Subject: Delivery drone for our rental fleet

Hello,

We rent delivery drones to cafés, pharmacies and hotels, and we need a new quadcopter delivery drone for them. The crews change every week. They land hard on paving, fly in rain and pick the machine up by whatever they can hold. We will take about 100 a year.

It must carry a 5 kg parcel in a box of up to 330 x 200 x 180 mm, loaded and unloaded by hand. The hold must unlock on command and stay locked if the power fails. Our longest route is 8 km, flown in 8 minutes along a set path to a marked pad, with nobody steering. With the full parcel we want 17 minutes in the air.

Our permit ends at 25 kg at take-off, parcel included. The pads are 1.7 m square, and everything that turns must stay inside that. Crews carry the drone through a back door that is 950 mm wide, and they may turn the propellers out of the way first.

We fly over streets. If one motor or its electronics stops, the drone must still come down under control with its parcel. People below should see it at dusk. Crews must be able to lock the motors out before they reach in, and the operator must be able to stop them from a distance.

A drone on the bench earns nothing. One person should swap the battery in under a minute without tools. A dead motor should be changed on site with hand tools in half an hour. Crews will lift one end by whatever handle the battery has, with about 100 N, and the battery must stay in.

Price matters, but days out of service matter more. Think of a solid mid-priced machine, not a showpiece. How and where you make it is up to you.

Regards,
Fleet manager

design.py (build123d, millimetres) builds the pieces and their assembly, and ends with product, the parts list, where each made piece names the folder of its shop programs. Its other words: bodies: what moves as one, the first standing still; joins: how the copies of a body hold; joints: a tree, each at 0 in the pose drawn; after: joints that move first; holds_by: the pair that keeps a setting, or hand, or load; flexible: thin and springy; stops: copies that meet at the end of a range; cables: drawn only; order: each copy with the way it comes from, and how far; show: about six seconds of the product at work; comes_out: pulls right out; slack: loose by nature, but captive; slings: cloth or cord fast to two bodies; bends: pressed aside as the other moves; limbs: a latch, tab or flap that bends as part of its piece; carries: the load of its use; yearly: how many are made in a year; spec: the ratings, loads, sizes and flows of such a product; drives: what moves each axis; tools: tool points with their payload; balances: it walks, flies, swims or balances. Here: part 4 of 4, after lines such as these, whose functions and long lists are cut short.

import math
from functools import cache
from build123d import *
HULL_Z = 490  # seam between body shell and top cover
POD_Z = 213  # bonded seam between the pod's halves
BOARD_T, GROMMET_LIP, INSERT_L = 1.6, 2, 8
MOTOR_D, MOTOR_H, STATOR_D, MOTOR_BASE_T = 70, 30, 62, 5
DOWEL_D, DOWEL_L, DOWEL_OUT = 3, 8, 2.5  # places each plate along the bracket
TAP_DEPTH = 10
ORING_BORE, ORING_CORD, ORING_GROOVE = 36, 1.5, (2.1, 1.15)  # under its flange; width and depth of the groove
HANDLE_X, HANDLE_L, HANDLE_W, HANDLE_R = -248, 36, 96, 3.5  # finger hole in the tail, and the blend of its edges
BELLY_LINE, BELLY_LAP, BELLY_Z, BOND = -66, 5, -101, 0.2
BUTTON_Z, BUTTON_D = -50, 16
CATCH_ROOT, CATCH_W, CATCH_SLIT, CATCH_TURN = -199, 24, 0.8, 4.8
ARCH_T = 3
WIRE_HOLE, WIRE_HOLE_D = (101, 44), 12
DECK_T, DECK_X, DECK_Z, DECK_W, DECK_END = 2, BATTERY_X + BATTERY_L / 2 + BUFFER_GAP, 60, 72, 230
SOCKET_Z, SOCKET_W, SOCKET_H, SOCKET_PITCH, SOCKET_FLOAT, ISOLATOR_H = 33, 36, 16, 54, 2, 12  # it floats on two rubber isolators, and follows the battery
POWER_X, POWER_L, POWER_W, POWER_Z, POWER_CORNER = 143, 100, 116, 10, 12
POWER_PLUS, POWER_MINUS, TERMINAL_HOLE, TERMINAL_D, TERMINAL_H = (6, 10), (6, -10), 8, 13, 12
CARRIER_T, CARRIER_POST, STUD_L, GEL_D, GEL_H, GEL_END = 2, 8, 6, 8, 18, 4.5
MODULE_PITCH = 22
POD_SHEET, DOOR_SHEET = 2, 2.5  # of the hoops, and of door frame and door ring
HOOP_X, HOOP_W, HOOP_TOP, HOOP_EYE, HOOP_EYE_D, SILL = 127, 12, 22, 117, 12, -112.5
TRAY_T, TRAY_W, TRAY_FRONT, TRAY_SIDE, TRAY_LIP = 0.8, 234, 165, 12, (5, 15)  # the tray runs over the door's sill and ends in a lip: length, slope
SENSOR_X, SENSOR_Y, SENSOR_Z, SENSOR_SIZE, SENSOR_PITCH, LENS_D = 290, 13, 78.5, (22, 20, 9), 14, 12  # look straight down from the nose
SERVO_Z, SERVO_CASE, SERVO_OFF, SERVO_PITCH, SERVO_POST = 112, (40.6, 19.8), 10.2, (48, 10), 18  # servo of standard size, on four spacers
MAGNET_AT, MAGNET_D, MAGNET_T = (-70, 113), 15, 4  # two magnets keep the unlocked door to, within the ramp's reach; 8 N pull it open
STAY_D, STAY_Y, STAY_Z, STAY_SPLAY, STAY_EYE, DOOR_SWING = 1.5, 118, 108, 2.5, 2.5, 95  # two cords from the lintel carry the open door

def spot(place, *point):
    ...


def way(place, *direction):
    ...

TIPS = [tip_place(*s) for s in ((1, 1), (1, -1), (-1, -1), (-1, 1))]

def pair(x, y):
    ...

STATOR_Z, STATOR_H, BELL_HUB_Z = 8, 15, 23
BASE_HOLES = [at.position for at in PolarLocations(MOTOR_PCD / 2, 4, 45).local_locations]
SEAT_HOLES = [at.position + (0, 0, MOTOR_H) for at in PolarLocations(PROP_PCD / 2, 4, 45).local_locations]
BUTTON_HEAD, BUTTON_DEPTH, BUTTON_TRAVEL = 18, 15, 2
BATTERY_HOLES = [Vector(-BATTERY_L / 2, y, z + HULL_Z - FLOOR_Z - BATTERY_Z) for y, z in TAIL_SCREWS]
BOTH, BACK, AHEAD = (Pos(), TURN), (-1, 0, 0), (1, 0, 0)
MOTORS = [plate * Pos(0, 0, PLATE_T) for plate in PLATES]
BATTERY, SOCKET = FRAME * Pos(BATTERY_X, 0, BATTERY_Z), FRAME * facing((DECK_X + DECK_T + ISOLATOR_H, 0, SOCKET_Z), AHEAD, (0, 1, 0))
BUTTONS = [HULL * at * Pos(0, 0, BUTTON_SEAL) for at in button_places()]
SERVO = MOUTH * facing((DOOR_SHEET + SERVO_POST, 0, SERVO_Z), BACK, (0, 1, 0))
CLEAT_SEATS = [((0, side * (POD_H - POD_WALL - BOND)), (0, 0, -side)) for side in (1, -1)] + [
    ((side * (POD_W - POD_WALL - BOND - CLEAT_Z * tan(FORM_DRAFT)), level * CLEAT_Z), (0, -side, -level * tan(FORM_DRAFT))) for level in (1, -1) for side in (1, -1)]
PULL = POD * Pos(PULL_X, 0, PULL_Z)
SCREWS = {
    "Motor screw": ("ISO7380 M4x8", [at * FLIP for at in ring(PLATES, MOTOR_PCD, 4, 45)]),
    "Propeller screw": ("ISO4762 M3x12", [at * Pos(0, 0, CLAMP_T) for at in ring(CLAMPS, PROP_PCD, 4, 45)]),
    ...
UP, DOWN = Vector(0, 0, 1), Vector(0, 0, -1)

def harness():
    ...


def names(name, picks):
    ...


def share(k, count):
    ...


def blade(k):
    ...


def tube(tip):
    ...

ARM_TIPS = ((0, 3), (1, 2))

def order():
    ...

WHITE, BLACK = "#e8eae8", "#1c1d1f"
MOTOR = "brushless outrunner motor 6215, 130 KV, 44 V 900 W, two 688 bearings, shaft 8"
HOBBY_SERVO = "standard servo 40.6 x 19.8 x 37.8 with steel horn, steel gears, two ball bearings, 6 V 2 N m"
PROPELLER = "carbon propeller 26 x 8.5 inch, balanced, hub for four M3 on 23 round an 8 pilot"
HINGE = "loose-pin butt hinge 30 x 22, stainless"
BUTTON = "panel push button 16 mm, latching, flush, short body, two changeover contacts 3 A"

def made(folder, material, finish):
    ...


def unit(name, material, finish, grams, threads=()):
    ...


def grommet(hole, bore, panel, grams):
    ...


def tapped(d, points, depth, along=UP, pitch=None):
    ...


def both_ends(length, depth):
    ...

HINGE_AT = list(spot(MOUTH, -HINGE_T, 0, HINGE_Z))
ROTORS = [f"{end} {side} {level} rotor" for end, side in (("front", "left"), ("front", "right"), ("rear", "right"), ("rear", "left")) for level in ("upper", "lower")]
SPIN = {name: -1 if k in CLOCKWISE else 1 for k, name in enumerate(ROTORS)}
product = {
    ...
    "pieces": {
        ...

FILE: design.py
        "Tip bracket": made("tip_bracket", "aluminium 6061-T6", "clear anodised"),
        "Motor plate": made("motor_plate", "aluminium 6061-T6", "black anodised"),
        "Lower motor plate": made("lower_motor_plate", "aluminium 6061-T6", "black anodised"),
        "Tip cover A": made("tip_cover_a", "ASA", f"{WHITE} plastic"),
        "Tip cover B": made("tip_cover_b", "ASA", f"{WHITE} plastic"),
        "Red lamp ring": made("lamp_ring", "PC", "#ff4018 plastic"),
        "Lamp ring": made("lamp_ring", "PC", "#55595a plastic"),
        "Lamp board": made("lamp_board", "FR4", "white plastic"),
        "Thermal pad": made("thermal_pad", "silicone", "grey rubber"),
        "Speed controller": made("speed_controller", "FR4", "green plastic"),
        "Propeller clamp": made("propeller_clamp", "aluminium 6061-T6", "black anodised"),
        "Power board": made("power_board", "FR4", "green plastic"),
        "Flight controller": made("flight_controller", "FR4", "green plastic"),
        "Controller carrier": made("controller_carrier", "stainless steel 304", "stainless steel"),
        "Hanger": made("hanger", "aluminium 6061-T6", "black anodised"),
        "Pod upper": made("pod_upper", "ASA", f"{WHITE} plastic"),
        "Pod lower": made("pod_lower", "ASA", f"{WHITE} plastic"),
        "Hatch": made("hatch", "ASA", f"{WHITE} plastic"),
        "Hatch ring": made("hatch_ring", "aluminium 5052-H32", "aluminium"),
        "Door cleat": made("door_cleat", "aluminium 5052-H32", "aluminium"),
        "Sensor bridge": made("sensor_bridge", "PA12", f"{BLACK} plastic"),
        "Pod hoop": made("pod_hoop", "aluminium 5052-H32", "aluminium"),
        "Seam strip": made("seam_strip", "aluminium 5052-H32", "aluminium"),
        "Rear seam strip": made("rear_seam_strip", "aluminium 5052-H32", "aluminium"),
        "Nose band": made("nose_band", "PA12", "white plastic"),
        "Cargo floor": made("cargo_floor", "aluminium 5052-H32", "aluminium"),
        "Door frame": made("door_frame", "aluminium 5052-H32", "aluminium"),
        "Gasket": made("door_gasket", "foam", "black rubber"),
        "Door ring": made("door_ring", "aluminium 5052-H32", "clear anodised"),
        "Door": made("door", "ASA", f"{WHITE} plastic"),
        "Door pull": made("door_pull", "PA12", f"{BLACK} plastic"),
        "Saddle": made("saddle", "aluminium 7075-T6", "black anodised"),
        "Saddle core": made("saddle_core", "aluminium 6061-T6", "aluminium"),
        "Strut": made("strut", "aluminium 7075-T6", "black anodised"),
        "Skid": made("skid", "aluminium 7075-T6", "black anodised"),
        "Foot": made("foot", "foam", "#2b2c28 rubber"),
        "Motor base": unit(MOTOR, "aluminium 7075", "black anodised", 38, tapped(4, BASE_HOLES, MOTOR_BASE_T)),
        "Motor stator": unit(MOTOR, "copper on silicon steel", "copper", 140),
        "Motor bearing": unit(MOTOR, "bearing steel", "steel", 3.5),
        "Motor bell": unit(MOTOR, "aluminium and steel", "black anodised", 95, tapped(3, SEAT_HOLES, MOTOR_H - BELL_HUB_Z, DOWN)),
        "Clockwise propeller": unit(f"{PROPELLER}, clockwise", "carbon fibre laminate", f"{BLACK} plastic", 65),
        "Anticlockwise propeller": unit(f"{PROPELLER}, anticlockwise", "carbon fibre laminate", f"{BLACK} plastic", 65),
        "Plate dowel": {"bought": f"ISO2338 {DOWEL_D}x{DOWEL_L}", "finish": "stainless steel"},
        "Upper insert": {"bought": f"INSERT M4x{INSERT_L}"},
        "Lower insert": {"bought": f"INSERT M5x{INSERT_L}"},
        "Arch pin": unit("slotted spring pin ISO 8752 4 x 16, heavy duty, 11.24 kN", "spring steel", "zinc flake steel", 0.933),
        "Receiver seal": {"bought": f"ORING {ORING_BORE}x{ORING_CORD}"},
        "Satellite receiver": unit("satellite receiver with compass and patch antenna, CAN, 5 V 0.5 W", "ABS", "black plastic", 32),
        "Battery": unit("lithium-polymer pack 12S 44.4 V 22 Ah, 200 A, in a hard case with protection board, thermistor, fuse and a solid-state switch with two enable inputs",
                        "aluminium", "dark grey paint", 6300, tapped(4, BATTERY_HOLES, TAP_DEPTH, AHEAD)),
        "Battery socket": unit("anti-spark blade socket for floating mounts, 2 poles 60 V 200 A and 6 signal pins", "PA6-GF30", "black plastic", 34),
        "Battery buffer": unit("self-adhesive EPDM foam strip 8 x 6, 40 long", "foam", "black rubber", 0.3),
        "Power terminal": unit("solder-in screw terminal M5, 200 A, tinned brass", "brass", "tin", 12.5, tapped(5, [(0, 0, TERMINAL_H)], TAP_DEPTH, DOWN)),
        "Cable lug": unit("tubular cable lug 10 mm2, M5, tinned copper", "copper", "tin", 3.5),
        "Terminal cover": unit("push-on silicone terminal cover for a 13 mm post and a 10 mm2 lug", "silicone", "red rubber", 2.8),
        "Motor socket": unit("MR30 keyed three-pole board socket, upright, 30 A", "PA6", "yellow plastic", 1.5),
        "Motor plug": unit("MR30 keyed three-pole plug with a right-angle hood, 30 A", "PA6", "yellow plastic", 1.7),
        "Controller socket": unit("XT30PW-M right-angle board socket, 30 A", "PA6", "yellow plastic", 1.6),
        "Controller plug": unit("XT30U-F plug, 30 A", "PA6", "yellow plastic", 1),
        "Power socket": unit("XT30UPB-F board socket, 30 A", "PA6", "yellow plastic", 1.1),
        "Power plug": unit("XT30U-M plug, 30 A", "PA6", "yellow plastic", 1),
        "Isolator": unit("rubber isolator 10 x 12, two tapped steel bushes M3", "rubber", "blue rubber", 2, both_ends(ISOLATOR_H, 5)),
        "Gel mount": unit("silicone gel mount 8 x 18, 0.75 N/mm, two tapped aluminium ends M3", "silicone", "blue rubber", 2, both_ends(GEL_H, GEL_END)),
        "Carrier standoff": unit("hexagon spacer M3 x 8, tapped above, with a 6 mm stud below, brass", "brass", "brass", 1.78,
                                 [{**tapped(3, [(0, 0, 0)], STUD_L, DOWN)[0], "male": True}, *tapped(3, [(0, 0, CARRIER_POST)], STUD_L, DOWN)]),
        "Modem": unit("cellular modem with antenna, 5 V 3 W", "ABS", "black plastic", 24, tapped(3, pair(MODULE_PITCH / 2, 0), 6)),
        "Backup radio": unit("backup radio receiver with stop output, 5 V 0.5 W", "ABS", "black plastic", 12, tapped(3, pair(MODULE_PITCH / 2, 0), 6)),
        "Camera": unit("landing camera with marker tracking, 5 V 1.5 W", "aluminium", "black anodised", 12, tapped(2.5, pair(SENSOR_PITCH / 2, 0), 6)),
        "Range finder": unit("laser range finder 12 m, 5 V 0.6 W", "ABS", "black plastic", 7, tapped(2.5, pair(SENSOR_PITCH / 2, 0), 6)),
        "Button body": unit(BUTTON, "stainless steel 304", "black anodised", 9, [{"male": True, "d": BUTTON_D, "pitch": 1, "from": [0, 0, 0], "to": [0, 0, -9]}]),
        "Button cap": unit(BUTTON, "stainless steel 304", "black anodised", 2),
        "Button nut": unit(BUTTON, "nickel brass", "nickel", 2, tapped(BUTTON_D, [(0, 0, 0)], 3, pitch=1)),
        "Short standoff": unit("hexagon spacer M3 x 10, tapped through, aluminium", "aluminium", "aluminium", 0.6, both_ends(POWER_Z, POWER_Z / 2)),
        "Long standoff": unit("hexagon spacer M3 x 60, tapped at both ends, aluminium", "aluminium", "aluminium", 4, both_ends(DECK_Z, 8)),
        "Foot nut": {"bought": "CLINCH M4"},
        "Saddle nut": {"bought": "CLINCH M4"},
        "Cover nut": {"bought": "CLINCH M3"},
        "Hatch nut": {"bought": "CLINCH M3"},
        "Saddle spacer": unit("aluminium spacer washer 4.3 x 10 x 1.5", "aluminium", "aluminium", 0.26),
        "Hanger grommet": grommet(14, 10, 1.5, 1.06),
        "Cable grommet": grommet(10, 7, 1.5, 0.68),
        "Hoop grommet": grommet(HOOP_EYE_D, 8, POD_SHEET, 0.95),
        "Arch grommet": grommet(WIRE_HOLE_D, 8, ARCH_T, 1.03),
        "Lead bush": unit("silicone cable sleeve 8 x 1, 4 long", "silicone", "black rubber", 0.14),
        "Lead seal": unit("neutral-cure silicone sealant, 0.15 ml", "silicone", "black rubber", 0.17),
        "Rim seal": unit("self-adhesive closed-cell EPDM foam strip 3 x 3, 226 long", "foam", "black rubber", 0.3),
        "Door stay": unit("braided polyester cord 1.5, 500 N", "cord", "black rubber", 0.8),
        "Servo spacer": unit("hexagon spacer M3 x 18, tapped at both ends, aluminium", "aluminium", "aluminium", 1, both_ends(SERVO_POST, 8)),
        "Sealing washer": unit("EPDM sealing washer 3 x 8 x 2", "rubber", "black rubber", 0.1),
        "Frame leaf": unit(HINGE, "stainless steel 304", "stainless steel", 5.5),
        "Door leaf": unit(HINGE, "stainless steel 304", "stainless steel", 5),
        "Hinge pin": unit(HINGE, "stainless steel 304", "stainless steel", 0.5),
        "Servo case": unit(HOBBY_SERVO, "pa6, glass-filled", "black plastic", 52),
        "Servo output": unit(HOBBY_SERVO, "steel", "steel", 2.7),
        "Servo horn": unit(HOBBY_SERVO, "stainless steel", "stainless steel", 8),
        "Reed switch": unit("reed switch in a self-adhesive case, 0.5 A", "ABS", "white plastic", 1.5),
        "Magnet": {"bought": "MAGNET 6x3"},
        "Catch magnet": {"bought": f"MAGNET {MAGNET_D}x{MAGNET_T}"},
        **{name: {"bought": size, "finish": "blackened steel" if name in ("Propeller screw", "Saddle screw", "Strut screw", "Pinch screw") else "stainless steel"}
           for name, (size, _) in SCREWS.items()},
    },
    "bodies": {
        "frame": [],
        **{name: [f"Motor bell-{k + 1}", blade(k), f"Propeller clamp-{k + 1}", *names("Propeller screw", share(k, 4))] for k, name in enumerate(ROTORS)},
        "door": ["Door-1", "Door ring-1", "Magnet-1", "Catch magnet-2", *names("Door leaf", 2), *names("Hinge screw", range(4, 8))],
        "pull": ["Door pull-1"],
        "latch": ["Servo output-1", "Servo horn-1"],
        "battery": ["Battery-1", "Tail-1", *names("Tail screw", 4)],
        "power button": ["Button cap-1"],
        "stop button": ["Button cap-2"],
    },
    # every machine screw has a nylon locking patch on its thread
    # pins and dowels go into the aluminium wet with jointing compound, and the tip covers' seam closes on a non-setting sealant
    # the arms are bonded with toughened epoxy on primed faces; metal is bonded to the pod's skin with an elastic MS polymer, which takes up their growth
    "joins": [
        *[[f"Foot nut-{k + 1}", ("Arch-1", "Arch-2", "Floor-1")[k // 4], "press"] for k in range(10)],
        *[[f"Saddle nut-{k + 1}", f"Pod hoop-{k // 3 + 1}", "press"] for k in range(6)],
        *[[f"Cover nut-{k}", f"Arch-{k}", "press"] for k in (1, 2)],
        *[[nut, "Hatch ring-1", "press"] for nut in names("Hatch nut", 6)],
        *[[f"Arm upper-{k}", f"Arm lower-{k}", "glue"] for k in (1, 2)],
        *[[inner, f"Arm {half}-{k + 1}", "glue"] for k in range(2) for inner in (f"Root fitting-{k + 1}", *map(tube, ARM_TIPS[k])) for half in ("upper", "lower")],
        *[[tube(tip), f"Tip bracket-{tip + 1}", "glue"] for tip in range(4)],
        *[[f"{half} insert-{k + 1}", f"Arm {half.lower()}-{k // 2 + 1}", "press"] for half in ("Upper", "Lower") for k in range(4)],
        *[[f"Plate dowel-{k + 1}", f"Tip bracket-{k // 2 + 1}", "press"] for k in range(8)],
        *[[f"Arch pin-{k + 1}", held, "press"] for k in range(8) for held in (f"Arch-{k // 4 + 1}", f"Root fitting-{k // 2 % 2 + 1}")],
        *[[part, "Power board-1", "solder"] for part in names("Power socket", 8) + names("Power terminal", 2)],
        *[[f"{end} socket-{k + 1}", f"Speed controller-{k + 1}", "solder"] for end in ("Controller", "Motor") for k in range(8)],
        # a plug holds by its sprung contacts, and pulls out by hand
        *[[f"{end} plug-{k + 1}", f"{end} socket-{k + 1}", "press"] for end in ("Power", "Controller", "Motor") for k in range(8)],
        *[[f"Terminal cover-{k}", f"Power terminal-{k}", "press"] for k in (1, 2)],
        *[[buffer, "Deck-1", "glue"] for buffer in names("Battery buffer", 2)],
        ["Grille-1", "Body shell-1", "glue"], ["Hatch ring-1", "Pod lower-1", "glue"],
        *[[f"Door cleat-{k + 1}", held, "glue"] for k, ((_, z), _) in enumerate(CLEAT_SEATS) for held in ("Door frame-1", "Pod upper-1" if z > 0 else "Pod lower-1")],
        ["Catch magnet-1", "Door frame-1", "glue"], ["Catch magnet-2", "Door ring-1", "glue"],
        ["Belly-1", "Body shell-1", "glue"], ["Rain baffle-1", "Belly-1", "glue"], ["Rain baffle-1", "Body shell-1", "glue"], ["Pod upper-1", "Pod lower-1", "glue"],
        *[[inner, half, "glue"] for inner in (*names("Pod hoop", 2), *names("Seam strip", 2), *names("Rear seam strip", 2), "Nose band-1", "Door frame-1")
          for half in ("Pod upper-1", "Pod lower-1")],
        *[["Cargo floor-1", hoop, "glue"] for hoop in names("Pod hoop", 2)],
        ["Gasket-1", "Door frame-1", "glue"], ["Reed switch-1", "Door frame-1", "glue"], ["Door-1", "Door ring-1", "glue"], ["Magnet-1", "Door ring-1", "glue"],
        ["Sensor bridge-1", "Pod lower-1", "glue"],
        *[[stay, lug, "tie"] for stay in names("Door stay", 2) for lug in ("Door frame-1", "Door ring-1")],
        *[[f"Lead bush-{k + 1}", f"Lower motor plate-{k + 1}", "press"] for k in range(4)],
        *[[f"{seal} seal-{k + 1}", f"Motor plate-{k + 1}", "glue"] for seal in ("Lead", "Rim") for k in range(4)],
        *[[f"Strut-{k + 1}", f"Skid-{(1, 2, 2, 1)[k]}", "clamp"] for k in range(4)],
        *[[f"Foot-{k + 1}", f"Skid-{(1, 2, 2, 1)[k]}", "press"] for k in range(4)],
    ],
    "joints": [
        *[{"name": name, "type": "hinge", "on": "frame", "moves": name, "at": list(MOTORS[k].position), "axis": list(way(TIPS[k // 2], 0, 0, 1))} for k, name in enumerate(ROTORS)],
        {"name": "latch", "type": "hinge", "on": "frame", "moves": "latch", "at": list(SERVO.position), "axis": BACK, "range": [0, 90]},
        {"name": "door", "type": "hinge", "on": "frame", "moves": "door", "at": HINGE_AT, "axis": [0, -1, 0], "range": [0, DOOR_SWING], "after": {"latch": 90}, "holds_by": "hand"},
        # the pull swings on its cord, which is potted into it and into the door
        {"name": "pull", "type": "ball", "on": "door", "moves": "pull", "at": list(spot(PULL, 0, 0, 2)), "axis": list(UP), "slack": True},
        {"name": "battery", "type": "slide", "on": "frame", "moves": "battery", "at": list(BATTERY.position), "axis": BACK, "range": [0, 250], "comes_out": True, "after": {"catch": CATCH_TURN}},
        *[{"name": name, "type": "slide", "on": "frame", "moves": name, "at": list(at.position), "axis": list(way(at, 0, 0, -1)), "range": [0, BUTTON_TRAVEL]}
          for name, at in zip(("power button", "stop button"), BUTTONS)],
    ],
    "limbs": [{"name": "catch", "of": "Tail-1", "box": [[CATCH_ROOT, -(CATCH_W + CATCH_SLIT) / 2, BELLY_Z - 7], [CATCH_ROOT + 56, (CATCH_W + CATCH_SLIT) / 2, BELLY_Z + 10]],
               "at": [CATCH_ROOT + 5, 0, HULL_Z + BELLY_Z + 1], "axis": [0, -1, 0], "range": [0, CATCH_TURN]}],
    "slings": [[stay, "frame", "door"] for stay in names("Door stay", 2)],
    "bends": [["Battery spring-1", "Battery-1"]],
    "stops": [{"joint": "battery", "at": 0, "between": ["Battery-1", "Battery buffer-1"]}],
    # hover with the parcel asks 54 N of a pair: 2900 rpm, 1.03 N m above and 0.84 below; 1.9 N m is 26 A, and gives 97 N at 3900 rpm, or 1.8 times the laden weight
    "drives": [
        *[{"joint": name, "by": [f"Motor stator-{k + 1}", f"Motor bell-{k + 1}"], "rated": 1.2, "peak": 1.9, "speed": 24000} for k, name in enumerate(ROTORS)],
        {"joint": "latch", "by": ["Servo case-1", "Servo output-1"], "rated": 0.65, "peak": 2, "speed": 250},
    ],
    "tools": [{"on": "Cargo floor-1", "at": [0, 0, POD_Z + SILL + TRAY_T], "payload_kg": 5}],
    "balances": True,
    "carries": [{"on": ["Cargo floor-1"], "newtons": 50}],
    # Rails. 44.4 V (36 to 50.4), 61 A in hover, 145 A at peak and 178 A on a flat pack: battery and its solid-state switch, socket, two short 8 AWG leads with lugs, power board,
    #   eight 30 A fuses, eight 14 AWG pairs with an XT30 plug at each end, speed controllers of 27 A; each drives its motor by three leads with an MR30 plug, and follows its back-EMF.
    # 5 V A and B, 2 A each: two converters on the power board, and two supply cables to the flight controller. Either feeds its processor; each of the receivers, modem,
    #   backup radio, camera and range finder has a resettable fuse and a cable of its own, and the door switch a cable.
    # 6 V, 3 A: a third converter on the power board, for the latch servo alone.
    # 12 V, 0.5 A: a converter for 60 V on each speed controller, for its gate drivers; the lower controller of a tip lights the lamp board from it.
    # Each controller has its own signal cable with throttle, enable and ground, fed through resistors, so that a fault in one costs one rotor. Enable comes from two
    #   loops, each through a closed contact of the stop button and of the backup radio, which is the stop in flight; either loop keeps the drives on, and the flight
    #   controller won't arm unless it reads both. The button locks the drives out for work on the ground, before anyone steps between the rotors.
    # The battery's switch has two enable lines, each with its own contact of the power button, cables, plugs and socket pins; either keeps it on. While it is armed
    #   the flight controller holds both on by two transistors on the power board, so the button can't switch off in flight; it won't arm unless the battery reports both.
    # Signal cables have two to eleven cores and end in latching plugs, and the bundles are tied every 100 and at each plug; plugs and ties are left undrawn
    "cables": harness(),
    "order": order(),
    "show": [
        {"move": {"latch": 90}, "seconds": 0.4},
        {"move": {"door": DOOR_SWING}, "seconds": 1},
        {"move": {"door": 0}, "seconds": 1},
        {"move": {"latch": 0}, "seconds": 0.4},
        {"light": True, "seconds": 0.4},
        {"move": {name: 2160 * sign for name, sign in SPIN.items()}, "seconds": 3, "steady": True},
    ],
    "spec": {"grams": 15000, "volts": 44.4, "watts": 2700, "run_hours": 0.28,
             "loads": [{"on": "Motor plate-1", "newtons": 97, "way": [0, 0, 1]},  # full thrust of one coaxial pair
                       {"on": "Tail-1", "newtons": 100, "way": [0, 0, 1], "at": [HANDLE_X - 22, 0, HULL_Z - 26]}]},  # lifting the aircraft's tail by the handle
}
